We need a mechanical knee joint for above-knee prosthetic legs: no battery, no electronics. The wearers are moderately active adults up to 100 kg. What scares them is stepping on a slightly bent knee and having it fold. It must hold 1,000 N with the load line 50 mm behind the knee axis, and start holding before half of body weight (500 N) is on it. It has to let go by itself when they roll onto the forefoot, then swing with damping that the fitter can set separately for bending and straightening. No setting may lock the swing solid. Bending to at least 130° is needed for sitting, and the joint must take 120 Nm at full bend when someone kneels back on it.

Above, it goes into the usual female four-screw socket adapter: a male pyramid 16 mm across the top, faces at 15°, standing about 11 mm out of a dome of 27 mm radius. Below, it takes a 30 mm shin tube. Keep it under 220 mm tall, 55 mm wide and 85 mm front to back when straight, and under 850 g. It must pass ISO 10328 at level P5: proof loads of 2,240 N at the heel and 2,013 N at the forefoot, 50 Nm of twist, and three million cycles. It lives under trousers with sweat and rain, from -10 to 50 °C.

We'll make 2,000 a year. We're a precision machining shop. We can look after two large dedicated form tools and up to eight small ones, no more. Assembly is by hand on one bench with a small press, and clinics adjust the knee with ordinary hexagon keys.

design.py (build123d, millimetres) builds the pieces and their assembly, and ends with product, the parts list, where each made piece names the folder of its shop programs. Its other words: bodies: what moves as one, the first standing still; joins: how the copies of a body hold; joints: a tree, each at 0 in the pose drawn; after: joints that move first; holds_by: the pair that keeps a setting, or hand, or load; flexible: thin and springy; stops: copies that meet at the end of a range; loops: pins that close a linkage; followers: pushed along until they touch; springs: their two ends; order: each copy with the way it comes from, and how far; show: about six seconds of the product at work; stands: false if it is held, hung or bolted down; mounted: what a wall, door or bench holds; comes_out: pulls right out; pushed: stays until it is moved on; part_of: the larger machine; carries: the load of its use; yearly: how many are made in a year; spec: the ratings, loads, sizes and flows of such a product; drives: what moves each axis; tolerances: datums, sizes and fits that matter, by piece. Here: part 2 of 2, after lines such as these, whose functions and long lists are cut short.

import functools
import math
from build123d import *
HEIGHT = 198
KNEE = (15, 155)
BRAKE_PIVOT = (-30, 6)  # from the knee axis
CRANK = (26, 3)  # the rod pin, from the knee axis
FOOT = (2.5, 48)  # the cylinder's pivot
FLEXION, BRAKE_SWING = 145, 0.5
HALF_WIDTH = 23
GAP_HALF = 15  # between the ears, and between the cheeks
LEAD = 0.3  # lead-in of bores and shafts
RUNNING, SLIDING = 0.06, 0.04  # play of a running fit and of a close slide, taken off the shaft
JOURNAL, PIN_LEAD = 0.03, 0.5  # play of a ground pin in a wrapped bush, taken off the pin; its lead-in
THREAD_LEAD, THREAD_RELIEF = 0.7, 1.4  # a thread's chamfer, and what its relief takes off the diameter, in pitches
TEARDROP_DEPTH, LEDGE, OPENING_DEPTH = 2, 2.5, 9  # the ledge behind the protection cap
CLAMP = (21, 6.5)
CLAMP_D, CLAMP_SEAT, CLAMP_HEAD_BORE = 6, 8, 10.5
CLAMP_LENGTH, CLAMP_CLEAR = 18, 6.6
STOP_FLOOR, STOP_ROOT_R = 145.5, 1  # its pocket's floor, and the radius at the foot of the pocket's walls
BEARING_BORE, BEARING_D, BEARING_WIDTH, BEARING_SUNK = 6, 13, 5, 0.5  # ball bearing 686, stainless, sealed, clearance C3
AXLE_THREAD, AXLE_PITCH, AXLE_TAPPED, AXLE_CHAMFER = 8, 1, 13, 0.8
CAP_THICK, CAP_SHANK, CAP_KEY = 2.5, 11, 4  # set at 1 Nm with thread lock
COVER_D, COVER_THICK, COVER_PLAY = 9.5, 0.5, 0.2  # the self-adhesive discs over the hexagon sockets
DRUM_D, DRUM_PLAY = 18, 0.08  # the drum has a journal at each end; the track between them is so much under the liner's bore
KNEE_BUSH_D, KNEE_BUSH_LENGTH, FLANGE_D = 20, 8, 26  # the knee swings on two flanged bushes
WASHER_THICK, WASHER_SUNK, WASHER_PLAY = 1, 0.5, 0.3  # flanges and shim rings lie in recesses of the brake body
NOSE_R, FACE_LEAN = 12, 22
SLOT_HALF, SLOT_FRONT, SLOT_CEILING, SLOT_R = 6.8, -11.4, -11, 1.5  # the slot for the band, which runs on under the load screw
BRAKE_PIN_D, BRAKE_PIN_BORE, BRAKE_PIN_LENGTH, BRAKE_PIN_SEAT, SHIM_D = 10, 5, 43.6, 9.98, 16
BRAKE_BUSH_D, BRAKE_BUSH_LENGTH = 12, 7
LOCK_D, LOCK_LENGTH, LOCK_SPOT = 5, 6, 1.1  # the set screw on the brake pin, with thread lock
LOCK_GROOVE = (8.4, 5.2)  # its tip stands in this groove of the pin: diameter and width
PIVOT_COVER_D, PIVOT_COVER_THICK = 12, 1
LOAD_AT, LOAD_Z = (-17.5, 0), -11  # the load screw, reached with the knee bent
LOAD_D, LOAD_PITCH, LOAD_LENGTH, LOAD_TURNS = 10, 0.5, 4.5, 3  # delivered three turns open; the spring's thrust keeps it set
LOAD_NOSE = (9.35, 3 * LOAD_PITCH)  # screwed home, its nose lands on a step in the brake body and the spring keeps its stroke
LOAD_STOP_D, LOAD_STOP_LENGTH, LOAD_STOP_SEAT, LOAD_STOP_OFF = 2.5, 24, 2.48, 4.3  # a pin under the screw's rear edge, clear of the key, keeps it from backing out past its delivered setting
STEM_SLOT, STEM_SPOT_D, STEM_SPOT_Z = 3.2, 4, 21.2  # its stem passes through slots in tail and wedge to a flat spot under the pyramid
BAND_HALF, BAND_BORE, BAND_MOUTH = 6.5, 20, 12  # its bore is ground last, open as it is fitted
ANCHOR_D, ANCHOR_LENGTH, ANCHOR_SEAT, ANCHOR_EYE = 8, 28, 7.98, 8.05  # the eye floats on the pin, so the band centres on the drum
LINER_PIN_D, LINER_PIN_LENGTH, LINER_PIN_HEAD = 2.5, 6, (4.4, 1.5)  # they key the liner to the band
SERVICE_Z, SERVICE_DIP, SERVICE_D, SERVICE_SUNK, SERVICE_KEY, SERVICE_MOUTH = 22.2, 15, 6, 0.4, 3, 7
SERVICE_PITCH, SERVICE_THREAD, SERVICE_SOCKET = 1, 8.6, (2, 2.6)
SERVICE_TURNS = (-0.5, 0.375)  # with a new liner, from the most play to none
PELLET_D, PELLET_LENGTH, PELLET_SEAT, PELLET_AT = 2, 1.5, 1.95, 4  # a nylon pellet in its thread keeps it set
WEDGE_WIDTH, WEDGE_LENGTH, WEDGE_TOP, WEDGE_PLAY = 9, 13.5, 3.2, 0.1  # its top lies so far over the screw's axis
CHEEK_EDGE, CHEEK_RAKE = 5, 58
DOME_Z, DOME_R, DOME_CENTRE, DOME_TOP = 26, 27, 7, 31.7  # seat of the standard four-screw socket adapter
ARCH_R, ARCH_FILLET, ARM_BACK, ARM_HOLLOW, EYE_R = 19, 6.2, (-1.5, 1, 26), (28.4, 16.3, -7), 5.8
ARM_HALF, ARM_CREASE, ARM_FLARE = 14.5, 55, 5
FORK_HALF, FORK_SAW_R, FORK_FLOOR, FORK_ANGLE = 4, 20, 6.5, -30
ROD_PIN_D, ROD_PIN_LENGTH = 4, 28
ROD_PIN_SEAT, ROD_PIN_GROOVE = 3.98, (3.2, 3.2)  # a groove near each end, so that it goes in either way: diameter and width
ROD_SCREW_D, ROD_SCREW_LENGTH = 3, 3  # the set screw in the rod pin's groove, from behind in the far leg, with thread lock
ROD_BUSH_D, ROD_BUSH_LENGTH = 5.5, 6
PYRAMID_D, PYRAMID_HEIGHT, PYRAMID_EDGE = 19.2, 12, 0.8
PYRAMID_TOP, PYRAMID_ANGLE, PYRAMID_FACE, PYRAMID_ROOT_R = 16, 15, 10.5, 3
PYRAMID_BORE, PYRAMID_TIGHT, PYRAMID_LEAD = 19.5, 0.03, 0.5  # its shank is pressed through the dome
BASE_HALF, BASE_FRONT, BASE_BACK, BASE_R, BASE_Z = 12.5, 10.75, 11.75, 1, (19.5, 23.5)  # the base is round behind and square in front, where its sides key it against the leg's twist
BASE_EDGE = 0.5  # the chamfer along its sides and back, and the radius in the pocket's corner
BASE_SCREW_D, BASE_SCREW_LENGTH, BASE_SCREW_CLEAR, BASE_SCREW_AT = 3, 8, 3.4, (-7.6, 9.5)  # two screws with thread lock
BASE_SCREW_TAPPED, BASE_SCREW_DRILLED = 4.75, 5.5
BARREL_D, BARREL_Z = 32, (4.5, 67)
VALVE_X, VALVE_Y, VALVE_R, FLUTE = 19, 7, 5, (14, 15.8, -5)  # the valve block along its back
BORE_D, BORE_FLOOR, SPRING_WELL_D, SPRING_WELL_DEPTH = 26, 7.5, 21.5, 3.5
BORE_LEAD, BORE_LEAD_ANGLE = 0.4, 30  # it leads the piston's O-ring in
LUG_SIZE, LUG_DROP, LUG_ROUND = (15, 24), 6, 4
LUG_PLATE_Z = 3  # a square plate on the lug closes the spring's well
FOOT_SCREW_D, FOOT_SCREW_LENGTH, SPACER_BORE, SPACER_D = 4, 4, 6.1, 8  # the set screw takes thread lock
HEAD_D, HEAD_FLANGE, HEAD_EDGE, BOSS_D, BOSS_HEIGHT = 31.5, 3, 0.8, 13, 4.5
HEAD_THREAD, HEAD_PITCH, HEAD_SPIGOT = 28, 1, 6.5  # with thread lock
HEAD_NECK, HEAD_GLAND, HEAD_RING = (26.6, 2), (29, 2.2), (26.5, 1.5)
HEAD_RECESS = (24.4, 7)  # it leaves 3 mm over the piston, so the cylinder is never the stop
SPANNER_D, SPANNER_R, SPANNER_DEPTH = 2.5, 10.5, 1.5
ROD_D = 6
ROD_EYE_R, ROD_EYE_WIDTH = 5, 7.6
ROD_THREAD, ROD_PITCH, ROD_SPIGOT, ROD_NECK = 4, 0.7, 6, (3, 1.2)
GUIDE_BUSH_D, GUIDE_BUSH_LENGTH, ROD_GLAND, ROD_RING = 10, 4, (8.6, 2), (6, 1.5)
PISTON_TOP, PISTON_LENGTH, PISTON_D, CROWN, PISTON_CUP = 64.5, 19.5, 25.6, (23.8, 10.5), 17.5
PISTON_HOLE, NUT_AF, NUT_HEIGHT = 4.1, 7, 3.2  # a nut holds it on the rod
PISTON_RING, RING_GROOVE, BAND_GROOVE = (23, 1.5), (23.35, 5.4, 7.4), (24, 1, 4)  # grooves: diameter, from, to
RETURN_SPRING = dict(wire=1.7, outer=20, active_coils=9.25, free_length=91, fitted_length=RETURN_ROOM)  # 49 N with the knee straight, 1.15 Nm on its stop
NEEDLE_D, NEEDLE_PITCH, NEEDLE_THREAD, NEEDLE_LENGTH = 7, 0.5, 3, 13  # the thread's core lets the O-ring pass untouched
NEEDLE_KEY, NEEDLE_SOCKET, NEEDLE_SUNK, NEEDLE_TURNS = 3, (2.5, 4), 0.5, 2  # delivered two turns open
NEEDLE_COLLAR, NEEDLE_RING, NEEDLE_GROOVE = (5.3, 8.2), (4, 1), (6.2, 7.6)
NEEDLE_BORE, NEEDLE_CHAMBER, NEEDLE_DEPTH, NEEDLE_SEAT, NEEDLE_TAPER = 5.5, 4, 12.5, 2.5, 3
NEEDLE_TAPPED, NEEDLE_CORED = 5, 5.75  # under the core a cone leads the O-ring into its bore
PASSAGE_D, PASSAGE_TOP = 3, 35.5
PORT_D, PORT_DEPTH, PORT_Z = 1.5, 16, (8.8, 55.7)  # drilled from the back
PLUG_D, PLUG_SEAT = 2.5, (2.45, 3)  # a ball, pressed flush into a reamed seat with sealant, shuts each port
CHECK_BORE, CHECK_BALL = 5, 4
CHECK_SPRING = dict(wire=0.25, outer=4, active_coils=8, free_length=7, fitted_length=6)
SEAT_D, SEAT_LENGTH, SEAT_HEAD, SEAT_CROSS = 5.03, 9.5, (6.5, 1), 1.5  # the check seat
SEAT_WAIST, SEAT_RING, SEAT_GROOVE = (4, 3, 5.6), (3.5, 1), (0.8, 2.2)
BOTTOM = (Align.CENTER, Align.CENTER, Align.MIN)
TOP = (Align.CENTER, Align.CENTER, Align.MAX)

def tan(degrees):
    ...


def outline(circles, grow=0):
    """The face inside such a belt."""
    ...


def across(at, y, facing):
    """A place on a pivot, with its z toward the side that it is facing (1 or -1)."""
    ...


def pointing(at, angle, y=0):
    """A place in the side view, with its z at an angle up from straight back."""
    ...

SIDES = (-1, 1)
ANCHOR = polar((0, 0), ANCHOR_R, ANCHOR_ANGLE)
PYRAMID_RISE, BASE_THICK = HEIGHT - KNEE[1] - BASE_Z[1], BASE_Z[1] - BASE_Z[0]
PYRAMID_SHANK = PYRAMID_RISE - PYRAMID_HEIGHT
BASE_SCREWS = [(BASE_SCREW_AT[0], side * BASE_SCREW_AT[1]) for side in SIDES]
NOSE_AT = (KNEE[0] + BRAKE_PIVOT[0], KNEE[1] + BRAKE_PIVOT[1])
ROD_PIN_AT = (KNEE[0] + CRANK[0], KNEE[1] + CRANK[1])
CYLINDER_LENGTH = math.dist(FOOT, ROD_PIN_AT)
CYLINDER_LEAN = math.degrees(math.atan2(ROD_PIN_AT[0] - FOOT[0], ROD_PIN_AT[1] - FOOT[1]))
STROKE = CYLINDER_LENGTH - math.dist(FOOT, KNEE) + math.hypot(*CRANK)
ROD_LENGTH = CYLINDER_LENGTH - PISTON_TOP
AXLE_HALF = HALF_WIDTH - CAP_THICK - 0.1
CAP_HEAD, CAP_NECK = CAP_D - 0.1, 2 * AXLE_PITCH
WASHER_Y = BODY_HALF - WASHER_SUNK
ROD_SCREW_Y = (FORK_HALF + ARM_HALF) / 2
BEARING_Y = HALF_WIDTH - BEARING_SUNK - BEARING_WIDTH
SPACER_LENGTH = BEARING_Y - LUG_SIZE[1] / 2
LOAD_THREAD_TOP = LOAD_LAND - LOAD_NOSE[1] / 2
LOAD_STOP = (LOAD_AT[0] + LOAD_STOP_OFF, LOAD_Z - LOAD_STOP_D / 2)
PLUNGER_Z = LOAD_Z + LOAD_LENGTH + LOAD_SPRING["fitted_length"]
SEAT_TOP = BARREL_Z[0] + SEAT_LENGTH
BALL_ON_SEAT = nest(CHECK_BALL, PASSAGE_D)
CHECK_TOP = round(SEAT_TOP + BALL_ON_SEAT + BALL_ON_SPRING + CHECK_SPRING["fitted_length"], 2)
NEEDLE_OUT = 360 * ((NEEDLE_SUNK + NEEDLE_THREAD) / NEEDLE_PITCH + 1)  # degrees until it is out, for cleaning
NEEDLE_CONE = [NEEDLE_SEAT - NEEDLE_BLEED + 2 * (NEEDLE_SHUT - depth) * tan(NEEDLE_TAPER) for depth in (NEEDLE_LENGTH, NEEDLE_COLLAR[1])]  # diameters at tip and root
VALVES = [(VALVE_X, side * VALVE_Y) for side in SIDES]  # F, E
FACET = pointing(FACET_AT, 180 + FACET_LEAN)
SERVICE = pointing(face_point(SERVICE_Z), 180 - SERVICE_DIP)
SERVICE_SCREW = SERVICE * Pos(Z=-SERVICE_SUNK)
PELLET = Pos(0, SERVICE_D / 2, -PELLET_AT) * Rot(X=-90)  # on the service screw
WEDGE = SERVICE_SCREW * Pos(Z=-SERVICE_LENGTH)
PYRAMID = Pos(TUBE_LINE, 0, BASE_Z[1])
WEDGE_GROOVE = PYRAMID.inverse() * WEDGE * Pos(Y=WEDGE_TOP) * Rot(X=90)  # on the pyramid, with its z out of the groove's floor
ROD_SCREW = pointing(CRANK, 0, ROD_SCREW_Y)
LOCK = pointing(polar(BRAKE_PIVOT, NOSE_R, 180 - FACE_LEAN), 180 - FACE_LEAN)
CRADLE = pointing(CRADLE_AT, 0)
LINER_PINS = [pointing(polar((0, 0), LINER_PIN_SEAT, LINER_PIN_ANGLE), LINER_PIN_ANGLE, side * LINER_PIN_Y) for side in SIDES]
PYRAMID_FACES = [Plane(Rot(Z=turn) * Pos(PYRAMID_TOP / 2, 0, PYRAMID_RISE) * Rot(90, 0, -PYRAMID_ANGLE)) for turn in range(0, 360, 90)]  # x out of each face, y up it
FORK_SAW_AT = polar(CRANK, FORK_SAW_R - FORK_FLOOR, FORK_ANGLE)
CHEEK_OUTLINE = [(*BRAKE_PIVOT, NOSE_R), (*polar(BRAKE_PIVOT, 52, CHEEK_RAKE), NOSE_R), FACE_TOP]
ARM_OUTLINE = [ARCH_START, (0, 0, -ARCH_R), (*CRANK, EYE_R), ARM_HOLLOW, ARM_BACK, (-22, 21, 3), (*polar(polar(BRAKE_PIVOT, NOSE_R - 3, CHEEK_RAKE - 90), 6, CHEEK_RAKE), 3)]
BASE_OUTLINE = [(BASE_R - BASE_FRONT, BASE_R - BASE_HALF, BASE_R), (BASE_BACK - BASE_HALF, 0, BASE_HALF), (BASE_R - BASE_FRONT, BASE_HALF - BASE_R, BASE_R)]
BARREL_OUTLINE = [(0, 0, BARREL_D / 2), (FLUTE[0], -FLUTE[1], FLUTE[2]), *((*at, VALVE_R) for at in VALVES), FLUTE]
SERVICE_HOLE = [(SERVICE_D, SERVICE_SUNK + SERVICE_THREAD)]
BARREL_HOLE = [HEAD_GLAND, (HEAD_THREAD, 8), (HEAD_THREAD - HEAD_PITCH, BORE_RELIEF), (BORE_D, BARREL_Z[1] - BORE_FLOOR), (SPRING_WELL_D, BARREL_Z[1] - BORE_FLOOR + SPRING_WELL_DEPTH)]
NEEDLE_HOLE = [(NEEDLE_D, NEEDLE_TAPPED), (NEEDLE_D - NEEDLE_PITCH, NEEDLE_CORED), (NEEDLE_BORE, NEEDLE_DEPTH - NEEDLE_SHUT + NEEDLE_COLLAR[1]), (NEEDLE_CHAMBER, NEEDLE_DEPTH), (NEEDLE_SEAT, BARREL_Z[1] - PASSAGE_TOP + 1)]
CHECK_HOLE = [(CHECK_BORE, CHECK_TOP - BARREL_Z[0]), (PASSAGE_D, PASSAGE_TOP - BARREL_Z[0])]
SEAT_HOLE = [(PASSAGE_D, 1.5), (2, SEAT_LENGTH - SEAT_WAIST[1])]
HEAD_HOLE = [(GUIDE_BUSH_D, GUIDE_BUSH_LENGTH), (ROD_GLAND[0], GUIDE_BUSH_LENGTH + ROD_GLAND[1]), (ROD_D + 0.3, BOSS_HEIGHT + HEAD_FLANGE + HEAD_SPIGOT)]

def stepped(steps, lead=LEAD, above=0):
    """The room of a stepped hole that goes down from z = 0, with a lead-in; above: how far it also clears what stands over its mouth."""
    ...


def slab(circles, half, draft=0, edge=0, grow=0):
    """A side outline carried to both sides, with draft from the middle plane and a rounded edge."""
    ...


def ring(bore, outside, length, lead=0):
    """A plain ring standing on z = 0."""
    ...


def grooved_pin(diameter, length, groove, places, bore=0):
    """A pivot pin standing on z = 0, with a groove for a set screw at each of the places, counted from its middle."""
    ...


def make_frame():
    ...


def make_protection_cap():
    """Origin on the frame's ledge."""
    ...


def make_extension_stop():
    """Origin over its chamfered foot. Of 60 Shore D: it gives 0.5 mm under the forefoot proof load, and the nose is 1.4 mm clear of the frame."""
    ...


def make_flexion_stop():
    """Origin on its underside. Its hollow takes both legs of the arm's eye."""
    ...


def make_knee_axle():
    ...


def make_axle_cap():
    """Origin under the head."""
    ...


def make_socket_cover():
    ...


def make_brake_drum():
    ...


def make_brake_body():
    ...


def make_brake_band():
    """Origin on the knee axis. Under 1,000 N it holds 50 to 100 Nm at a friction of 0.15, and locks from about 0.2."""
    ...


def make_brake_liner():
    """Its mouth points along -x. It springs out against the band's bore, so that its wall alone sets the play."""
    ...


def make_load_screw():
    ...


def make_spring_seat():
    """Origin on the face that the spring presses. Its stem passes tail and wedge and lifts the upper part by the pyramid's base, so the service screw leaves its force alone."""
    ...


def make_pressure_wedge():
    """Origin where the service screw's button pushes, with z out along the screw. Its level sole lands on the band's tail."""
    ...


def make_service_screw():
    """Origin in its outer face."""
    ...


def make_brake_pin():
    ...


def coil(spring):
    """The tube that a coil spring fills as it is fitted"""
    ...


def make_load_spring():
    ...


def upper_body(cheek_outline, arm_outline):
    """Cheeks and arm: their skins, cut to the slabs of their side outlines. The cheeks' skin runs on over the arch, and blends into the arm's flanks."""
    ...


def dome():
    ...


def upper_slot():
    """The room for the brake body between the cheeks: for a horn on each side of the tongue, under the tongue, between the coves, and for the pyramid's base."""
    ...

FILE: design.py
def make_upper_part():
    with BuildPart() as upper:
        add(upper_body(slab(CHEEK_OUTLINE, HALF_WIDTH, edge=CHEEK_EDGE), slab(ARM_OUTLINE, HALF_WIDTH - CHEEK_EDGE)))
        split(bisect_by=Plane.XY.offset(DOME_Z), keep=Keep.BOTTOM)
        add(dome())
        add(upper_slot(), mode=Mode.SUBTRACT)
        with Locations(across(FORK_SAW_AT, 0, 1)):
            Cylinder(FORK_SAW_R, 2 * FORK_HALF, mode=Mode.SUBTRACT)
        for side in SIDES:
            with Locations(across(BRAKE_PIVOT, side * HALF_WIDTH, side)):
                add(stepped([(PIVOT_COVER_D + COVER_PLAY, PIVOT_COVER_THICK), (BRAKE_BUSH_D, HALF_WIDTH)], 0, 1), mode=Mode.SUBTRACT)
            with Locations(across(CRANK, side * ARM_HALF, side)):
                add(stepped([(ROD_PIN_SEAT, ARM_HALF)]), mode=Mode.SUBTRACT)
        with Locations(ROD_SCREW):
            Cylinder(ROD_SCREW_D / 2, 2 * EYE_R, align=BOTTOM, mode=Mode.SUBTRACT)
        with Locations(PYRAMID * Rot(X=180)):
            add(stepped([(PYRAMID_BORE, PYRAMID_RISE)], PYRAMID_LEAD), mode=Mode.SUBTRACT)
            with Locations(*BASE_SCREWS):
                add(stepped([(BASE_SCREW_D, BASE_SCREW_TAPPED), (BASE_SCREW_D - 0.5, BASE_SCREW_DRILLED)], 0), mode=Mode.SUBTRACT)
        with Locations(SERVICE):
            add(stepped(SERVICE_HOLE, 0), mode=Mode.SUBTRACT)
            with Locations((0, 0, (SERVICE_D - SERVICE_MOUTH) / 2)):  # its countersunk mouth
                Cone(SERVICE_D / 2, SERVICE_D / 2 + 2, 2, align=BOTTOM, mode=Mode.SUBTRACT)
    return upper.part


def make_pyramid():
    """Origin on its shoulder."""
    with BuildPart() as pyramid:
        with BuildSketch():
            with Locations((BASE_BACK - RUNNING / 2, 0)):
                SlotOverall(4 * BASE_HALF, 2 * BASE_HALF - RUNNING, align=(Align.MAX, Align.CENTER))
        extrude(amount=-BASE_THICK)
        chamfer(pyramid.faces().sort_by(Axis.Z)[-1].edges(), BASE_EDGE)
        with BuildSketch():
            add(outline(BASE_OUTLINE, -RUNNING / 2))
            with Locations(*BASE_SCREWS):
                Circle(BASE_SCREW_CLEAR / 2, mode=Mode.SUBTRACT)
        extrude(amount=-BASE_THICK, mode=Mode.INTERSECT)
        Cylinder((PYRAMID_BORE + PYRAMID_TIGHT) / 2, PYRAMID_SHANK, align=BOTTOM)
        chamfer(pyramid.faces().sort_by(Axis.Z)[-1].edges(), (PYRAMID_BORE + PYRAMID_TIGHT - PYRAMID_D) / 2)
        Cylinder(PYRAMID_D / 2, PYRAMID_RISE, align=BOTTOM)
        fillet(pyramid.faces().sort_by(Axis.Z)[-1].edges(), PYRAMID_EDGE)
        with Locations(WEDGE_GROOVE):
            Box(WEDGE_WIDTH + WEDGE_PLAY, 4 * BASE_HALF, 2 * BASE_THICK, align=BOTTOM, mode=Mode.SUBTRACT)
        with Locations(PYRAMID.inverse() * Pos(*LOAD_AT, STEM_SPOT_Z)):
            Cylinder(STEM_SPOT_D / 2, BASE_THICK, align=TOP, mode=Mode.SUBTRACT)
        for face in PYRAMID_FACES:
            with BuildSketch(face):
                with Locations((0, -PYRAMID_FACE)):
                    RectangleRounded(PYRAMID_D, PYRAMID_D, PYRAMID_ROOT_R, align=Align.MIN)
            extrude(amount=PYRAMID_D, both=True, mode=Mode.SUBTRACT)
    return pyramid.part


def make_rod_pin():
    return grooved_pin(ROD_PIN_D, ROD_PIN_LENGTH, ROD_PIN_GROOVE, [side * ROD_SCREW_Y for side in SIDES])


def make_pivot_cover():
    return ring(0, PIVOT_COVER_D, PIVOT_COVER_THICK)


# ---- Air cylinder
def make_cylinder_body():
    with BuildPart() as body:
        with Locations((0, 0, -LUG_DROP)):
            Box(*LUG_SIZE, LUG_DROP + BARREL_Z[0], align=BOTTOM)
        fillet(body.edges().filter_by(Axis.Y).group_by(Axis.Z)[0], LUG_ROUND)
        with BuildSketch(Plane.XY.offset(BARREL_Z[0])):
            add(outline(BARREL_OUTLINE))
        extrude(amount=BARREL_Z[1] - BARREL_Z[0])
        with BuildSketch(Plane.XY.offset(BARREL_Z[0])):
            add(outline(BARREL_OUTLINE))
            Rectangle(LUG_SIZE[1], LUG_SIZE[1], mode=Mode.INTERSECT)
        extrude(amount=LUG_PLATE_Z - BARREL_Z[0])
        with Locations((0, 0, BARREL_Z[1])):
            add(stepped(BARREL_HOLE), mode=Mode.SUBTRACT)
        with Locations((0, 0, BARREL_Z[1] - BARREL_HOLE[2][1])):
            Cone(BORE_D / 2, BORE_D / 2 + BORE_LEAD, BORE_LEAD / tan(BORE_LEAD_ANGLE), align=TOP, mode=Mode.SUBTRACT)
        # each valve: the needle from above, the check valve from below, and a port into each end of the bore
        for x, y in VALVES:
            with Locations((x, y, BARREL_Z[1])):
                add(stepped(NEEDLE_HOLE), mode=Mode.SUBTRACT)
            with Locations((x, y, BARREL_Z[1] - NEEDLE_CORED)):
                core = NEEDLE_HOLE[1][0] / 2
                Cone(NEEDLE_BORE / 2, core, (core - NEEDLE_BORE / 2) / tan(BORE_LEAD_ANGLE), align=TOP, mode=Mode.SUBTRACT)
            with Locations(Pos(x, y, BARREL_Z[0]) * Rot(X=180)):
                add(stepped(CHECK_HOLE), mode=Mode.SUBTRACT)
            with Locations(*(pointing((VALVE_X + VALVE_R, z), 0, y) for z in PORT_Z)):
                add(stepped([PLUG_SEAT, (PORT_D, PORT_DEPTH)], 0), mode=Mode.SUBTRACT)
        with Locations(across((0, 0), -LUG_SIZE[1] / 2, -1)):
            add(stepped([(BEARING_BORE, LUG_SIZE[1])]), mode=Mode.SUBTRACT)
        with Locations(pointing((0, 0), 0)):
            Cylinder(FOOT_SCREW_D / 2, LUG_SIZE[0], align=BOTTOM, mode=Mode.SUBTRACT)
    return body.part


def make_cylinder_head():
    """Origin under the flange."""
    with BuildPart() as head:
        Cylinder(HEAD_D / 2, HEAD_FLANGE, align=BOTTOM)
        chamfer(head.faces().sort_by(Axis.Z)[-1].edges(), HEAD_EDGE)
        Cylinder(BOSS_D / 2, HEAD_FLANGE + BOSS_HEIGHT, align=BOTTOM)
        chamfer(head.faces().sort_by(Axis.Z)[-1].edges(), LEAD)
        Cylinder(HEAD_THREAD / 2, HEAD_SPIGOT, align=TOP)
        chamfer(head.faces().sort_by(Axis.Z)[0].edges(), THREAD_LEAD * HEAD_PITCH)
        with Locations((0, 0, -HEAD_NECK[1])):  # the thread's relief takes the O-ring
            add(ring(HEAD_NECK[0], HEAD_D, HEAD_NECK[1]), mode=Mode.SUBTRACT)
        with Locations((0, 0, HEAD_FLANGE + BOSS_HEIGHT)):
            add(stepped(HEAD_HOLE), mode=Mode.SUBTRACT)
        with Locations((0, 0, -HEAD_SPIGOT)):
            Cylinder(HEAD_RECESS[0] / 2, HEAD_RECESS[1], align=BOTTOM, mode=Mode.SUBTRACT)
        with Locations(*((0, side * SPANNER_R, HEAD_FLANGE) for side in SIDES)):
            Cylinder(SPANNER_D / 2, SPANNER_DEPTH, align=TOP, mode=Mode.SUBTRACT)
    return head.part


def make_piston():
    """Origin at the rim of its skirt."""
    with BuildPart() as piston:
        Cylinder(PISTON_D / 2, PISTON_LENGTH - CROWN[1], align=BOTTOM)
        Cylinder(CROWN[0] / 2, PISTON_LENGTH, align=BOTTOM)
        for diameter, low, high in (RING_GROOVE, BAND_GROOVE):
            with Locations((0, 0, low)):
                add(ring(diameter, BORE_D, high - low), mode=Mode.SUBTRACT)
        with Locations(Rot(X=180)):
            add(stepped([(SPRING_WELL_D, PISTON_CUP), (PISTON_HOLE, PISTON_LENGTH)]), mode=Mode.SUBTRACT)
    return piston.part


def make_guide_ring():
    with BuildPart() as band:
        add(ring(BAND_GROOVE[0], BORE_D - RUNNING, BAND_GROOVE[2] - BAND_GROOVE[1] - 0.1))
        Box(BORE_D, 1, BORE_D, align=(Align.MIN, Align.CENTER, Align.CENTER), mode=Mode.SUBTRACT)
    return band.part


def make_piston_rod():
    """Origin in the eye."""
    with BuildPart() as rod:
        Sphere(ROD_EYE_R)
        Cylinder((ROD_D - RUNNING) / 2, ROD_LENGTH, align=TOP)
        with Locations((0, 0, -ROD_LENGTH)):
            Cylinder(ROD_THREAD / 2, ROD_SPIGOT, align=TOP)
        chamfer(rod.faces().filter_by(Plane.XY).sort_by(Axis.Z)[1].outer_wire().edges(), LEAD)
        chamfer(rod.faces().sort_by(Axis.Z)[0].edges(), THREAD_LEAD * ROD_PITCH)
        with Locations((0, 0, -ROD_LENGTH - ROD_NECK[1])):  # thread relief
            add(ring(ROD_NECK[0], ROD_D, ROD_NECK[1]), mode=Mode.SUBTRACT)
        Box(3 * ROD_EYE_R, ROD_EYE_WIDTH, 3 * ROD_LENGTH, mode=Mode.INTERSECT)
        with Locations(across((0, 0), 0, 1)):
            Cylinder(ROD_BUSH_D / 2, 3 * FORK_HALF, mode=Mode.SUBTRACT)
    return rod.part


def make_valve_needle():
    """Origin at its top."""
    with BuildPart() as needle:
        Cylinder(NEEDLE_D / 2, NEEDLE_THREAD, align=TOP)
        chamfer(needle.edges().filter_by(GeomType.CIRCLE), THREAD_LEAD * NEEDLE_PITCH)
        Cylinder(NEEDLE_COLLAR[0] / 2, NEEDLE_COLLAR[1], align=TOP)
        with Locations((0, 0, -NEEDLE_GROOVE[1])):
            add(ring(NEEDLE_RING[0], NEEDLE_D, NEEDLE_GROOVE[1] - NEEDLE_GROOVE[0]), mode=Mode.SUBTRACT)
        with Locations((0, 0, -NEEDLE_COLLAR[1])):
            Cone(NEEDLE_CONE[0] / 2, NEEDLE_CONE[1] / 2, NEEDLE_LENGTH - NEEDLE_COLLAR[1], align=TOP)
        Cylinder(NEEDLE_KEY / 2, NEEDLE_SOCKET[1], align=TOP, mode=Mode.SUBTRACT)
        with BuildSketch():
            RegularPolygon(NEEDLE_KEY / 2, 6, major_radius=False)
        extrude(amount=-NEEDLE_SOCKET[0], mode=Mode.SUBTRACT)
    return needle.part


def make_check_seat():
    """Origin on its shoulder."""
    with BuildPart() as seat:
        Cylinder(SEAT_HEAD[0] / 2, SEAT_HEAD[1], align=TOP)
        Cylinder(SEAT_D / 2, SEAT_LENGTH, align=BOTTOM)
        chamfer(seat.faces().sort_by(Axis.Z)[-1].edges(), LEAD)
        for diameter, low, high in (SEAT_WAIST, (SEAT_RING[0], *SEAT_GROOVE)):
            with Locations((0, 0, low)):
                add(ring(diameter, SEAT_HEAD[0], high - low), mode=Mode.SUBTRACT)
        with Locations((0, 0, SEAT_LENGTH)):
            add(stepped(SEAT_HOLE, 0), mode=Mode.SUBTRACT)
        with Locations(pointing((0, PORT_Z[0] - BARREL_Z[0]), 0)):
            Cylinder(SEAT_CROSS / 2, SEAT_HEAD[0], mode=Mode.SUBTRACT)
    return seat.part


def make_check_spring():
    return coil(CHECK_SPRING)


def make_extension_spring():
    return coil(RETURN_SPRING)


def make_pivot_spacer():
    return ring(SPACER_BORE, SPACER_D, SPACER_LENGTH)


# ---- Bought parts
def set_screw(diameter, length, key):
    """ISO 4026; origin in its top face."""
    with BuildPart() as screw:
        Cylinder(diameter / 2, length, align=TOP)
        chamfer(screw.faces().sort_by(Axis.Z)[0].edges(), min(0.12 * diameter, 0.6))
        with BuildSketch():
            RegularPolygon(key / 2, 6, major_radius=False)
        extrude(amount=-0.39 * length, mode=Mode.SUBTRACT)
    return screw.part


def make_clamp_screw():
    with BuildPart() as screw:
        Cylinder(5, CLAMP_D, align=BOTTOM)
        Cylinder(CLAMP_D / 2, CLAMP_LENGTH, align=TOP)
        chamfer([screw.faces().sort_by(Axis.Z)[end].edge() for end in (0, -1)], 0.6)
        with BuildSketch(Plane.XY.offset(CLAMP_D)):
            RegularPolygon(2.5, 6, major_radius=False)
        extrude(amount=-3.3, mode=Mode.SUBTRACT)
    return screw.part


def make_base_screw():
    """ISO 7380; origin under the head."""
    with BuildPart() as screw:
        with BuildSketch(Plane.XZ):
            with BuildLine():
                Polyline((1.15, 1.65), (0, 1.65), (0, 0), (2.85, 0), (2.85, 0.25))
                RadiusArc((2.85, 0.25), (1.15, 1.65), -3.4)
            make_face()
        revolve(axis=Axis.Z)
        Cylinder(BASE_SCREW_D / 2, BASE_SCREW_LENGTH, align=TOP)
        chamfer(screw.faces().sort_by(Axis.Z)[0].edges(), 0.36)
        with BuildSketch(Plane.XY.offset(1.65)):
            RegularPolygon(1, 6, major_radius=False)
        extrude(amount=-1.05, mode=Mode.SUBTRACT)
    return screw.part


def make_piston_nut():
    """ISO 4032, without its chamfers"""
    with BuildPart() as nut:
        with BuildSketch():
            RegularPolygon(NUT_AF / 2, 6, major_radius=False)
            Circle(ROD_THREAD / 2, mode=Mode.SUBTRACT)
        extrude(amount=NUT_HEIGHT)
    return nut.part


def make_locking_pellet():
    """Origin in its outer end, which is flush with the screw's crests: the tapped hole's thread bites into it."""
    with BuildPart() as pellet:
        Cylinder(PELLET_D / 2, PELLET_LENGTH, align=TOP)
        with Locations(Pos(Z=-SERVICE_D / 2) * Rot(X=90)):
            Cylinder(SERVICE_D / 2, 2 * PELLET_D, mode=Mode.INTERSECT)
    return pellet.part


def make_knee_bush():
    """Origin under the flange."""
    with BuildPart() as bush:
        Cylinder(KNEE_BUSH_D / 2, KNEE_BUSH_LENGTH - WASHER_THICK, align=TOP)
        chamfer(bush.faces().sort_by(Axis.Z)[0].edges(), LEAD)
        Cylinder(FLANGE_D / 2, WASHER_THICK, align=BOTTOM)
        with Locations((0, 0, WASHER_THICK)):
            add(stepped([(DRUM_D, KNEE_BUSH_LENGTH)]), mode=Mode.SUBTRACT)
    return bush.part


def make_liner_pin():
    with BuildPart() as pin:
        with BuildSketch(Plane.XZ):
            with BuildLine():
                TangentArc((0, LINER_PIN_HEAD[1]), (LINER_PIN_HEAD[0] / 2, 0), tangent=(1, 0))
                Polyline((LINER_PIN_HEAD[0] / 2, 0), (0, 0), (0, LINER_PIN_HEAD[1]))
            make_face()
        revolve(axis=Axis.Z)
        Cylinder(LINER_PIN_D / 2, LINER_PIN_LENGTH, align=TOP)
        chamfer(pin.faces().sort_by(Axis.Z)[0].edges(), LEAD)
    return pin.part


def o_ring(bore, cord):
    with BuildPart() as part:
        Torus((bore + cord) / 2, cord / 2)
    return part.part


def ball(diameter):
    with BuildPart() as part:
        Sphere(diameter / 2)
    return part.part


# ---- Places in the product
AT_KNEE = Pos(KNEE[0], 0, KNEE[1])
AT_FOOT = Pos(FOOT[0], 0, FOOT[1]) * Rot(Y=CYLINDER_LEAN)
AT_HEAD = AT_FOOT * Pos(Z=BARREL_Z[1])
AT_PISTON = AT_FOOT * Pos(Z=PISTON_TOP - PISTON_LENGTH)
AT_EYE = AT_FOOT * Pos(Z=CYLINDER_LENGTH)
AT_LOAD = AT_KNEE * Pos(*LOAD_AT, LOAD_Z)
AT_VALVES = [AT_FOOT * Pos(x, y) for x, y in VALVES]
AT_NEEDLES = [valve * Pos(Z=BARREL_Z[1] - NEEDLE_SUNK) for valve in AT_VALVES]


def both(at, y):
    """The two places on a pivot at y from the middle plane, facing outward."""
    return [across(at, side * y, side) for side in SIDES]


if __name__ == "__main__":
    axle_cap, socket_cover, pivot_cover, knee_bush = make_axle_cap(), make_socket_cover(), make_pivot_cover(), make_knee_bush()
    liner_pin, needle, check_seat, check_spring, spacer = make_liner_pin(), make_valve_needle(), make_check_seat(), make_check_spring(), make_pivot_spacer()
    base_screw = make_base_screw()
    assembly = Compound(children=[
        make_frame(),  # Frame-1
        FACET * Pos(Z=-TEARDROP_DEPTH) * make_protection_cap(),  # Protection cap-1

        Pos(NOSE_AT[0], 0, STOP_FLOOR + STOP_ROOT_R) * make_extension_stop(),  # Extension stop-1
        CRADLE * make_flexion_stop(),  # Flexion stop-1
        across(CLAMP, -CLAMP_SEAT, -1) * make_clamp_screw(),  # Clamp screw-1
        across(KNEE, 0, -1) * Rot(Z=90) * make_knee_axle(),  # Knee axle-1
        across(KNEE, 0, -1) * Rot(Z=90) * make_brake_drum(),  # Brake drum-1
        *[place * axle_cap for place in both(KNEE, HALF_WIDTH - CAP_THICK)],  # Axle cap
        *[place * socket_cover for place in both(KNEE, HALF_WIDTH - COVER_THICK)],  # Socket cover
        AT_KNEE * make_brake_body(),  # Brake body-1
        *[place * knee_bush for place in both(KNEE, WASHER_Y)],  # Knee bush
        AT_KNEE * make_brake_band(),  # Brake band-1
        AT_KNEE * across(ANCHOR, ANCHOR_LENGTH / 2, -1) * ring(0, ANCHOR_D, ANCHOR_LENGTH, PIN_LEAD),  # Anchor pin-1
        across(KNEE, 0, -1) * make_brake_liner(),  # Brake liner-1
        *[AT_KNEE * place * liner_pin for place in LINER_PINS],  # Liner pin
        AT_LOAD * make_load_screw(),  # Load screw-1
        AT_KNEE * across(LOAD_STOP, LOAD_STOP_LENGTH / 2, -1) * ring(0, LOAD_STOP_D, LOAD_STOP_LENGTH, LEAD),  # Load stop pin-1
        AT_LOAD * Pos(Z=LOAD_LENGTH) * make_load_spring(),  # Load spring-1
        AT_KNEE * Pos(*LOAD_AT, PLUNGER_Z) * make_spring_seat(),  # Spring seat-1
        across(NOSE_AT, BRAKE_PIN_LENGTH / 2, -1) * make_brake_pin(),  # Brake pin-1
        AT_KNEE * LOCK * Pos(Z=LOCK_GROOVE[0] / 2 + LOCK_LENGTH - NOSE_R) * set_screw(LOCK_D, LOCK_LENGTH, 2.5),  # Lock screw-1
        AT_KNEE * LOCK * Pos(Z=-LOCK_SPOT) * socket_cover,  # Socket cover-3
        *[place * ring(BRAKE_PIN_D, SHIM_D, WASHER_THICK) for place in both(NOSE_AT, WASHER_Y)],  # Shim ring
        AT_KNEE * make_upper_part(),  # Upper part-1
        AT_KNEE * PYRAMID * make_pyramid(),  # Pyramid-1
        *[AT_KNEE * PYRAMID * Pos(*at, -BASE_THICK) * Rot(X=180) * base_screw for at in BASE_SCREWS],  # Pyramid screw
        *[place * ring(BRAKE_PIN_D, BRAKE_BUSH_D, BRAKE_BUSH_LENGTH, 0.2) for place in both(NOSE_AT, GAP_HALF)],  # Brake pivot bush
        *[place * pivot_cover for place in both(NOSE_AT, HALF_WIDTH - PIVOT_COVER_THICK)],  # Pivot cover
        AT_KNEE * SERVICE_SCREW * make_service_screw(),  # Service screw-1
        AT_KNEE * SERVICE_SCREW * PELLET * make_locking_pellet(),  # Locking pellet-1
        AT_KNEE * WEDGE * make_pressure_wedge(),  # Pressure wedge-1
        across(ROD_PIN_AT, ROD_PIN_LENGTH / 2, -1) * make_rod_pin(),  # Rod pin-1
        AT_KNEE * ROD_SCREW * Pos(Z=ROD_PIN_GROOVE[0] / 2 + ROD_SCREW_LENGTH) * set_screw(ROD_SCREW_D, ROD_SCREW_LENGTH, 1.5),  # Rod pin screw-1
        AT_FOOT * make_cylinder_body(),  # Cylinder body-1
        AT_HEAD * make_cylinder_head(),  # Cylinder head-1
        AT_HEAD * Pos(Z=-HEAD_NECK[1] / 2) * o_ring(*HEAD_RING),  # Head O-ring-1
        AT_HEAD * Pos(Z=HEAD_FLANGE + BOSS_HEIGHT - GUIDE_BUSH_LENGTH) * ring(ROD_D, GUIDE_BUSH_D, GUIDE_BUSH_LENGTH, LEAD),  # Rod guide bush-1
        AT_HEAD * Pos(Z=HEAD_FLANGE + BOSS_HEIGHT - GUIDE_BUSH_LENGTH - ROD_GLAND[1] / 2) * o_ring(*ROD_RING),  # Rod O-ring-1
        AT_EYE * make_piston_rod(),  # Piston rod-1
        across(ROD_PIN_AT, ROD_BUSH_LENGTH / 2, -1) * ring(ROD_PIN_D, ROD_BUSH_D, ROD_BUSH_LENGTH, 0.15),  # Rod eye bush-1
        AT_PISTON * make_piston(),  # Piston-1
        AT_PISTON * Pos(Z=PISTON_CUP - NUT_HEIGHT) * make_piston_nut(),  # Piston nut-1
        AT_PISTON * Pos(Z=sum(RING_GROOVE[1:]) / 2) * o_ring(*PISTON_RING),  # Piston O-ring-1
        AT_PISTON * Pos(Z=BAND_GROOVE[1] + 0.05) * make_guide_ring(),  # Guide ring-1
        AT_FOOT * Pos(Z=BORE_FLOOR - SPRING_WELL_DEPTH) * make_extension_spring(),  # Extension spring-1
        *[place * needle for place in AT_NEEDLES],  # Valve needle
        *[place * Pos(Z=-sum(NEEDLE_GROOVE) / 2) * o_ring(*NEEDLE_RING) for place in AT_NEEDLES],  # Needle O-ring
        *[place * Pos(Z=BARREL_Z[0]) * check_seat for place in AT_VALVES],  # Check seat
        *[place * Pos(Z=BARREL_Z[0] + sum(SEAT_GROOVE) / 2) * o_ring(*SEAT_RING) for place in AT_VALVES],  # Seat O-ring
        AT_VALVES[0] * Pos(Z=SEAT_TOP + BALL_ON_SEAT) * ball(CHECK_BALL),  # Check ball-1
        AT_VALVES[1] * Pos(Z=CHECK_TOP - BALL_ON_SEAT) * ball(CHECK_BALL),  # Check ball-2
        AT_VALVES[0] * Pos(Z=CHECK_TOP - CHECK_SPRING["fitted_length"]) * check_spring,  # Check spring-1
        AT_VALVES[1] * Pos(Z=SEAT_TOP) * check_spring,  # Check spring-2
        *[place * Pos(VALVE_R - PLUG_D / 2, 0, z) * ball(PLUG_D) for place in AT_VALVES for z in PORT_Z],  # Port plug
        across(FOOT, HALF_WIDTH - BEARING_SUNK, -1) * ring(0, BEARING_BORE, 2 * (HALF_WIDTH - BEARING_SUNK), 2 * LEAD),  # Cylinder pin-1
        AT_FOOT * pointing((BEARING_BORE / 2 + FOOT_SCREW_LENGTH, 0), 0) * set_screw(FOOT_SCREW_D, FOOT_SCREW_LENGTH, 2),  # Cylinder pin screw-1
        *[place * spacer for place in both(FOOT, LUG_SIZE[1] / 2)],  # Pivot spacer
        *[place * ring(BEARING_BORE, 8.2, BEARING_WIDTH, 0.15) for place in both(FOOT, BEARING_Y)],  # Bearing inner ring
        *[place * ring(8.5, BEARING_D, BEARING_WIDTH, LEAD) for place in both(FOOT, BEARING_Y)],  # Bearing outer ring
    ])


# ---- The product
def spot(place, z=0):
    return [round(v, 3) for v in (place * Pos(Z=z)).position]


def way(place, sign=1):
    return [round(sign * v, 5) for v in Plane(place).z_dir]


def pair(name):
    return [f"{name}-1", f"{name}-2"]


def thread(male, diameter, pitch, start, end):
    return {"male": male, "d": diameter, "pitch": pitch, "from": list(start), "to": list(end)}


def made(folder, material, finish, *threads, **more):
    return {"folder": folder, "material": material, "finish": finish, **({"threads": list(threads)} if threads else {}), **more}


def proof_load(newtons, at_sole, at_knee):
    """A load on the pyramid, along a line through two offsets (forward, outward): 500 mm under the knee axis, and at its height."""
    line = Vector(at_knee[0] - at_sole[0], at_sole[1] - at_knee[1], -500).normalized()
    at = Vector(KNEE[0] - at_knee[0], at_knee[1], KNEE[1]) + line * ((HEIGHT - KNEE[1]) / line.Z)
    return {"on": "Pyramid-1", "newtons": newtons, "way": [round(v, 4) for v in line], "at": [round(v, 1) for v in at]}


def put(copy, side, travel=20):
    return {"put": [copy], "from": side, "travel": travel}


def from_both_sides(name, travel=12):
    return [put(copy, [0, side, 0], travel) for copy, side in zip(pair(name), SIDES)]


def sprung_on(copy):
    return {"put": [copy], "in_place": "opened"}


CHAMPAGNE, DARK = "#c9ab98 anodised aluminium", "#3a3130 anodised aluminium"
ACROSS, NEAR, UP, DOWN, BACK = [0, 1, 0], [0, -1, 0], [0, 0, 1], [0, 0, -1], [1, 0, 0]
OUT, IN, BEHIND = way(AT_FOOT), way(AT_FOOT, -1), way(AT_FOOT * Rot(Y=90))
WRAPPED = {"material": "mild steel strip with sintered bronze and PTFE lining", "finish": "tin-plated steel"}
FABRIC = {"material": "stainless steel strip with PTFE fabric lining", "finish": "stainless steel"}  # rated 140 MPa in slow swinging; it bears 40 MPa at most in walking
PYRAMID_SCREWS = pair("Pyramid screw")
NITRILE = {"material": "rubber NBR", "finish": "black rubber"}

product = {
    "name": "Single-axis prosthetic knee with load brake and air cylinder",
    "yearly": 2000,
    "part_of": "above-knee leg prosthesis",
    "pieces": {
        "Frame": made("frame", "aluminium 7075-T6", CHAMPAGNE),
        "Protection cap": made("protection_cap", "ASA", "black plastic"),
        "Extension stop": made("extension_stop", "TPU", "black plastic"),
        "Flexion stop": made("flexion_stop", "PA6-GF30", "black plastic"),
        "Knee axle": made("knee_axle", "alloy steel 42CrMo4", "blackened steel", *(thread(False, AXLE_THREAD, AXLE_PITCH, (0, 0, side * AXLE_HALF), (0, 0, side * (AXLE_HALF - AXLE_TAPPED))) for side in SIDES)),
        "Axle cap": made("axle_cap", "aluminium 7075-T6", CHAMPAGNE, thread(True, AXLE_THREAD, AXLE_PITCH, (0, 0, -CAP_NECK), (0, 0, -CAP_SHANK))),
        "Socket cover": made("socket_cover", "PET", "#dcdce4 plastic"),
        "Brake drum": made("brake_drum", "stainless steel 420", "ground steel"),
        "Brake body": made("brake_body", "aluminium 7075-T6", CHAMPAGNE, thread(False, LOAD_D, LOAD_PITCH, (*LOAD_AT, LOAD_Z), (*LOAD_AT, LOAD_THREAD_TOP))),
        "Brake band": made("brake_band", "alloy steel 42CrMo4", "#3c3a3a zinc steel"),
        "Brake liner": made("brake_liner", "phosphor bronze", "bronze"),
        "Load screw": made("load_screw", "stainless steel 303", "stainless steel", thread(True, LOAD_D, LOAD_PITCH, (0, 0, 0), (0, 0, LOAD_LENGTH - LOAD_NOSE[1]))),
        "Load spring": made("load_spring", "spring steel", "steel"),
        "Spring seat": made("spring_seat", "stainless steel 303", "stainless steel"),
        "Pressure wedge": made("pressure_wedge", "stainless steel 420", "stainless steel"),
        "Service screw": made("service_screw", "alloy steel 42CrMo4", "blackened steel", thread(True, SERVICE_D, SERVICE_PITCH, (0, 0, 0), (0, 0, -SERVICE_THREAD))),
        "Brake pin": made("brake_pin", "stainless steel 420", "ground steel"),
        "Upper part": made("upper_part", "aluminium 7075-T6", CHAMPAGNE, thread(False, SERVICE_D, SERVICE_PITCH, spot(SERVICE), spot(SERVICE, -SERVICE_HOLE[0][1]))),
        "Pyramid": made("pyramid", "alloy steel 42CrMo4", "#d2bcab nickel"),
        "Rod pin": made("rod_pin", "stainless steel 420", "blackened steel"),
        "Pivot cover": made("pivot_cover", "PC", "#c8103c plastic"),
        "Cylinder body": made("cylinder_body", "aluminium 6063-T6", DARK, thread(False, HEAD_THREAD, HEAD_PITCH, (0, 0, BARREL_Z[1] - HEAD_GLAND[1]), (0, 0, BARREL_Z[1] - BARREL_HOLE[1][1])),
                              *(thread(False, NEEDLE_D, NEEDLE_PITCH, (*at, BARREL_Z[1]), (*at, BARREL_Z[1] - NEEDLE_HOLE[0][1])) for at in VALVES)),
        "Cylinder head": made("cylinder_head", "aluminium 6061-T6", DARK, thread(True, HEAD_THREAD, HEAD_PITCH, (0, 0, -HEAD_NECK[1]), (0, 0, -HEAD_SPIGOT))),
        "Piston rod": made("piston_rod", "alloy steel 42CrMo4", "#3c3a3a chrome", thread(True, ROD_THREAD, ROD_PITCH, (0, 0, -ROD_LENGTH - ROD_NECK[1]), (0, 0, -ROD_LENGTH - ROD_SPIGOT))),
        "Piston": made("piston", "aluminium 6061-T6", DARK),
        "Extension spring": made("extension_spring", "spring steel", "steel"),
        "Valve needle": made("valve_needle", "stainless steel 303", "stainless steel", thread(True, NEEDLE_D, NEEDLE_PITCH, (0, 0, 0), (0, 0, -NEEDLE_THREAD))),
        "Check seat": made("check_seat", "brass C360", "brass"),
        "Check spring": made("check_spring", "stainless steel 304", "stainless steel"),
        "Pivot spacer": made("pivot_spacer", "stainless steel 303", "stainless steel"),
        "Clamp screw": {"bought": "ISO4762 M6x18", "finish": "nickel"},
        "Pyramid screw": {"bought": "ISO7380 M3x8"},
        "Lock screw": {"bought": "ISO4026 M5x6"},
        "Rod pin screw": {"bought": "ISO4026 M3x3"},
        "Cylinder pin screw": {"bought": "ISO4026 M4x4"},
        "Piston nut": {"bought": "ISO4032 M4"},
        "Locking pellet": {"bought": "nylon thread-locking pellet 2 x 1.5", "material": "PA6", "finish": "white plastic", "grams": 0.005},
        "Liner pin": {"bought": "grooved pin 2.5 x 6, round head, steel, ISO 8746", "material": "mild steel", "finish": "zinc steel", "grams": 0.35},
        "Anchor pin": {"bought": "hardened dowel pin 8 m6 x 28, steel, ISO 8734", "material": "bearing steel 100Cr6", "finish": "ground steel", "grams": 11},
        "Load stop pin": {"bought": "hardened dowel pin 2.5 m6 x 24, steel, ISO 8734", "material": "bearing steel 100Cr6", "finish": "ground steel", "grams": 0.9},
        "Cylinder pin": {"bought": "ISO2338 6x45", "finish": "stainless steel"},
        "Shim ring": {"bought": "shim ring 10 x 16 x 1, steel, DIN 988", "material": "steel strip, cold rolled", "finish": "steel", "grams": 1},
        "Knee bush": {"bought": "flanged PTFE-fabric bush 18 x 20 x 8, flange 26", **FABRIC, "grams": 5},
        "Brake pivot bush": {"bought": "wrapped PTFE-fabric bush 10 x 12 x 7", **FABRIC, "grams": 1.6},
        "Rod eye bush": {"bought": "wrapped composite bush 4 x 5.5 x 6", **WRAPPED, "grams": 0.5},
        "Rod guide bush": {"bought": "sintered bronze bush 6 x 10 x 4", "material": "sintered bronze SINT-A50, oil-soaked", "finish": "bronze", "grams": 1.3},
        "Guide ring": {"bought": "split PTFE piston guide ring 26 x 24 x 2.9", "material": "PTFE", "finish": "white plastic", "grams": 0.5, "flexible": True},
        "Bearing inner ring": {"bought": "BEARING 686"},
        "Bearing outer ring": {"bought": "BEARING 686"},
        "Head O-ring": {"bought": "ORING 26.5x1.5", **NITRILE},
        "Rod O-ring": {"bought": "ORING 6x1.5", **NITRILE},
        "Piston O-ring": {"bought": "ORING 23x1.5", **NITRILE},
        "Needle O-ring": {"bought": "ORING 4x1", **NITRILE},
        "Seat O-ring": {"bought": "ORING 3.5x1", **NITRILE},
        "Check ball": {"bought": "BALL 4"},
        "Port plug": {"bought": "BALL 2.5"},
    },
    "bodies": {
        "shin": ["Frame-1"],
        "brake": ["Brake body-1", *pair("Knee bush"), "Brake band-1", "Anchor pin-1", "Load stop pin-1", "Brake liner-1", *pair("Liner pin"), "Load spring-1", "Brake pin-1", "Lock screw-1", "Socket cover-3", *pair("Shim ring")],
        "thigh": ["Upper part-1", "Pyramid-1", *PYRAMID_SCREWS, *pair("Brake pivot bush"), *pair("Pivot cover"), "Rod pin-1", "Rod pin screw-1"],
        "cylinder": ["Cylinder body-1", "Cylinder head-1", "Head O-ring-1", "Rod guide bush-1", "Rod O-ring-1", "Extension spring-1", *pair("Check seat"), *pair("Seat O-ring"), *pair("Check ball"), *pair("Check spring"),
                     *(f"Port plug-{n}" for n in range(1, 5)), "Cylinder pin-1", "Cylinder pin screw-1", *pair("Pivot spacer"), *pair("Bearing inner ring")],
        "piston": ["Piston rod-1", "Rod eye bush-1", "Piston-1", "Piston nut-1", "Piston O-ring-1", "Guide ring-1"],
        "service screw": ["Service screw-1", "Locking pellet-1"],
        "pressure wedge": ["Pressure wedge-1"],
        "spring seat": ["Spring seat-1"],
        "load screw": ["Load screw-1"],
        "needle F": ["Valve needle-1", "Needle O-ring-1"],
        "needle E": ["Valve needle-2", "Needle O-ring-2"],
    },
    "joins": [
        ["Protection cap-1", "Frame-1", "glue"], ["Extension stop-1", "Frame-1", "press"], ["Flexion stop-1", "Frame-1", "glue"],
        ["Socket cover-1", "Axle cap-1", "glue"], ["Socket cover-2", "Axle cap-2", "glue"], ["Socket cover-3", "Brake body-1", "glue"],
        *([copy, "Brake band-1", "press"] for copy in pair("Liner pin")),
        *([copy, "Brake body-1", "press"] for copy in ("Anchor pin-1", "Load stop pin-1", *pair("Knee bush"))), *([copy, "Brake body-1", "glue"] for copy in pair("Shim ring")),
        ["Knee axle-1", "Frame-1", "press"], ["Knee axle-1", "Brake drum-1", "press"],
        *([copy, "Upper part-1", "press"] for copy in ("Pyramid-1", *pair("Brake pivot bush"))),
        *([copy, "Upper part-1", "glue"] for copy in pair("Pivot cover")),
        ["Locking pellet-1", "Service screw-1", "press"],
        ["Piston-1", "Piston rod-1", "glue"],  # the compound seals the spigot between the two chambers, and locks the nut
        ["Rod guide bush-1", "Cylinder head-1", "press"], ["Rod eye bush-1", "Piston rod-1", "press"],
        *([copy, "Cylinder body-1", "press"] for copy in (*pair("Check seat"), *(f"Port plug-{n}" for n in range(1, 5)))),
        *([copy, "Frame-1", "press"] for copy in pair("Bearing outer ring")),
        *([copy, "Cylinder pin-1", "press"] for copy in pair("Bearing inner ring")),  # the pin is m6: a light fit, and it is drifted out to change the cylinder
    ],
    "joints": [
        # the wearer's thigh swings the knee, and body weight holds it through the brake
        {"name": "knee", "type": "hinge", "on": "shin", "moves": "brake", "at": spot(AT_KNEE), "axis": ACROSS, "range": [0, FLEXION], "after": {"brake pivot": 0}, "holds_by": "load"},
        # the wedge lands on the band's tail at the end of this range; under full weight the band bends shut for about one and a half degrees more
        {"name": "brake pivot", "type": "hinge", "on": "brake", "moves": "thigh", "at": spot(across(NOSE_AT, 0, 1)), "axis": ACROSS, "range": [0, BRAKE_SWING]},
        {"name": "cylinder pivot", "type": "hinge", "on": "shin", "moves": "cylinder", "at": spot(AT_FOOT), "axis": ACROSS},
        {"name": "piston", "type": "slide", "on": "cylinder", "moves": "piston", "at": spot(AT_HEAD), "axis": IN, "range": [0, round(STROKE + 0.1, 1)]},
        # to take up play and wear, the service screw goes up to three turns further in and bends the band 0.8 mm, against 150 N at most
        {"name": "service screw", "type": "screw", "on": "thigh", "moves": "service screw", "at": spot(AT_KNEE * SERVICE), "axis": way(SERVICE, -1), "pitch": SERVICE_PITCH,
         "range": [360 * turns for turns in SERVICE_TURNS], "holds_by": ["Locking pellet-1", "Upper part-1"]},
        {"name": "pressure wedge", "type": "slide", "on": "thigh", "moves": "pressure wedge", "at": spot(AT_KNEE * WEDGE), "axis": way(SERVICE, -1), "range": [SERVICE_PITCH * turns for turns in SERVICE_TURNS]},
        {"name": "spring seat", "type": "slide", "on": "brake", "moves": "spring seat", "at": spot(AT_LOAD, PLUNGER_Z - LOAD_Z), "axis": DOWN, "range": [0, 0.3]},
        # the load screw is delivered against its stop pin, and only goes further in
        {"name": "load screw", "type": "screw", "on": "brake", "moves": "load screw", "at": spot(AT_LOAD), "axis": UP, "pitch": LOAD_PITCH, "range": [0, LOAD_TURNS * 360], "holds_by": ["Load spring-1", "Load screw-1"]},
        # a needle's ring seals up to three turns open; beyond that the needle is only turned to take it out
        *({"name": name, "type": "screw", "on": "cylinder", "moves": name, "at": spot(place), "axis": IN, "pitch": NEEDLE_PITCH, "range": [-NEEDLE_OUT, NEEDLE_TURNS * 360], "holds_by": [seal, "Cylinder body-1"], "comes_out": True}
          for name, place, seal in zip(("needle F", "needle E"), AT_NEEDLES, pair("Needle O-ring"))),
    ],
    "drives": [],  # unpowered: the wearer's thigh swings it
    "loops": [{"between": ["piston", "thigh"], "at": spot(AT_EYE), "axis": ACROSS}],
    "stops": [
        {"joint": "knee", "at": 0, "between": ["Brake body-1", "Extension stop-1"]},
        {"joint": "knee", "at": FLEXION, "between": ["Upper part-1", "Flexion stop-1"]},
        {"joint": "brake pivot", "at": 0, "between": ["Pyramid-1", "Brake body-1"]},
        {"joint": "brake pivot", "at": BRAKE_SWING, "between": ["Pressure wedge-1", "Brake band-1"]},
        {"joint": "load screw", "at": 0, "between": ["Load screw-1", "Load stop pin-1"]},
        {"joint": "load screw", "at": LOAD_TURNS * 360, "between": ["Load screw-1", "Brake body-1"]},
        *({"joint": name, "at": NEEDLE_TURNS * 360, "between": [needle, "Cylinder body-1"]} for name, needle in zip(("needle F", "needle E"), pair("Valve needle"))),
    ],
    "followers": [{"joint": "pressure wedge", "between": ["Pressure wedge-1", "Service screw-1"], "pushed": True}, {"joint": "spring seat", "between": ["Spring seat-1", "Pyramid-1"], "toward": -1}],
    "springs": [
        {"copy": "Load spring-1", "from": ["load screw", spot(AT_LOAD, LOAD_LENGTH)], "to": ["spring seat", spot(AT_LOAD, PLUNGER_Z - LOAD_Z)]},
        {"copy": "Extension spring-1", "from": ["cylinder", spot(AT_FOOT, BORE_FLOOR - SPRING_WELL_DEPTH)], "to": ["piston", spot(AT_PISTON, PISTON_CUP)]},
    ],
    "order": [
        {"group": "band", "steps": [{"put": ["Brake band-1"]}, put("Brake liner-1", NEAR, 18), *(put(copy, way(place), 8) for copy, place in zip(pair("Liner pin"), LINER_PINS))]},
        {"group": "brake", "steps": [
            {"put": ["Brake body-1"]}, *from_both_sides("Knee bush"), put("@band", BACK, 40), put("Anchor pin-1", NEAR, 32), put("Brake drum-1", NEAR, 32),
            *from_both_sides("Shim ring"), put("Spring seat-1", DOWN, 46), put("Load spring-1", DOWN, 32), put("Load screw-1", DOWN, 20), put("Load stop pin-1", NEAR, 28)]},
        {"group": "service screw", "steps": [{"put": ["Service screw-1"]}, put("Locking pellet-1", way(SERVICE_SCREW * PELLET), 4)]},
        {"group": "upper part", "steps": [  # built lying on its dome, where the wedge drops over the screw's button
            {"put": ["Upper part-1"]}, *from_both_sides("Brake pivot bush"), put("Pyramid-1", DOWN, 52), *(put(copy, DOWN, 36) for copy in PYRAMID_SCREWS),
            put("@service screw", way(SERVICE), 16), put("Pressure wedge-1", way(PYRAMID * WEDGE_GROOVE), 32)]},
        {"group": "knee head", "steps": [{"put": ["@upper part"]}, put("@brake", DOWN, 40), put("Brake pin-1", NEAR, 46), put("Lock screw-1", way(LOCK), 12)]},
        {"group": "head", "steps": [{"put": ["Cylinder head-1"]}, put("Rod O-ring-1", OUT, 10), put("Rod guide bush-1", OUT, 10), sprung_on("Head O-ring-1")]},
        {"group": "piston", "steps": [{"put": ["Piston-1"]}, sprung_on("Piston O-ring-1"), sprung_on("Guide ring-1")]},
        {"group": "rod", "steps": [{"put": ["Piston rod-1"]}, put("Rod eye bush-1", NEAR, 10), put("@head", IN, 25), put("@piston", IN, 12), put("Piston nut-1", IN, 22)]},
        *({"group": f"needle {n}", "steps": [{"put": [f"Valve needle-{n}"]}, sprung_on(f"Needle O-ring-{n}")]} for n in (1, 2)),
        *({"group": f"seat {n}", "steps": [{"put": [f"Check seat-{n}"]}, sprung_on(f"Seat O-ring-{n}")]} for n in (1, 2)),
        {"group": "air cylinder", "steps": [
            {"put": ["Cylinder body-1"]}, *(put(copy, IN, 30) for copy in ("Check spring-1", "Check ball-1", "@seat 1", "Check ball-2", "Check spring-2", "@seat 2")),
            *(put(f"Port plug-{n}", BEHIND, 5) for n in range(1, 5)),
            put("@needle 1", OUT, 16), put("@needle 2", OUT, 16), put("Extension spring-1", OUT, 68), put("@rod", OUT, 28)]},
        {"put": ["Frame-1"]}, put("Extension stop-1", UP, 30), put("Flexion stop-1", BACK, 40), put("Protection cap-1", way(FACET), 8),
        put("@knee head", UP, 45), put("Knee axle-1", NEAR, 46), *from_both_sides("Axle cap"),
        put("@air cylinder", BACK, 50), put("Cylinder pin-1", NEAR, 48), *from_both_sides("Pivot spacer"),
        *({"put": [f"Bearing inner ring-{n}", f"Bearing outer ring-{n}"], "from": [0, side, 0], "travel": 8} for n, side in zip((1, 2), SIDES)),
        put("Cylinder pin screw-1", BEHIND, 8), put("Rod pin-1", NEAR, 32), put("Rod pin screw-1", BACK, 6),
        *from_both_sides("Socket cover", 5), put("Socket cover-3", way(LOCK), 5), *from_both_sides("Pivot cover", 5), put("Clamp screw-1", NEAR, 30),
    ],
    "show": [
        {"move": {"knee": knee, "brake pivot": brake}, "seconds": seconds}
        for knee, brake, seconds in ((0, BRAKE_SWING, 0.5), (0, 0, 0.4), (65, 0, 0.8), (0, 0, 0.8), (FLEXION, 0, 1.8), (0, 0, 1.7))
    ],
    "carries": [{"on": ["Pyramid-1"], "newtons": 1000}],
    "tolerances": {  # track, liner and band leave 0.05 to 0.15 mm of play, which the service screw then sets
        "Brake drum": {"features": [{"at": [(DRUM_D - DRUM_PLAY) / 2, 0, 0], "size": "h6"}, *({"at": [(DRUM_D - JOURNAL) / 2, 0, side * (SLOT_HALF + 3)], "size": "h6", "ra": 0.2} for side in SIDES)]},
        "Brake liner": {"features": [{"at": [DRUM_D / 2, 0, 0], "size": "H7"}, {"at": [BAND_BORE / 2, 0, 0], "size": "h7"}]},
        "Brake band": {"features": [{"at": [BAND_BORE / 2, 0, 0], "size": "H7"}, {"at": [ANCHOR[0], 0, ANCHOR[1] - ANCHOR_EYE / 2], "size": "H7"}]},
        "Cylinder body": {"features": [{"at": [-BORE_D / 2, 0, BARREL_Z[1] / 2], "size": "H8", "ra": 0.4}]},
    },
    "stands": False,
    "mounted": ["Frame-1"],
    "spec": {
        "size": [None, None, HEIGHT],
        "grams": 680,
        "celsius": [-10, 50],
        "loads": [  # the proof loads of ISO 10328 at level P5
            proof_load(2240, (-48, 45), (52, -50)),  # heel
            proof_load(2013, (129, -19), (72, -35)),  # forefoot
            {"on": "Pyramid-1", "newtons": 250, "way": ACROSS, "at": [-200, 0, HEIGHT]},  # the twist of 50 Nm
            {"on": "Pyramid-1", "newtons": 1000, "way": DOWN, "at": [KNEE[0] + 50, 0, HEIGHT]},  # the wearer's weight on the braked knee
            {"joint": "knee", "newton_metres": 120},  # kneeling back on the flexion stop
            {"in": "Cylinder body-1", "bar": 8},  # the air in fast walking with E screwed home
        ],
        "flows": [  # through each needle, between its passage and the upper chamber; "shut" still bleeds, so the knee moves at every setting
            {"of": "air", "bar": 8, "in": spot(valve, PASSAGE_TOP - 2), "out": spot(AT_FOOT * Pos(-BORE_D / 3), PISTON_TOP + 0.75), "open": {name: 0}, "shut": {name: NEEDLE_TURNS * 360}}
            for name, valve in zip(("needle F", "needle E"), AT_VALVES)],
    },
}
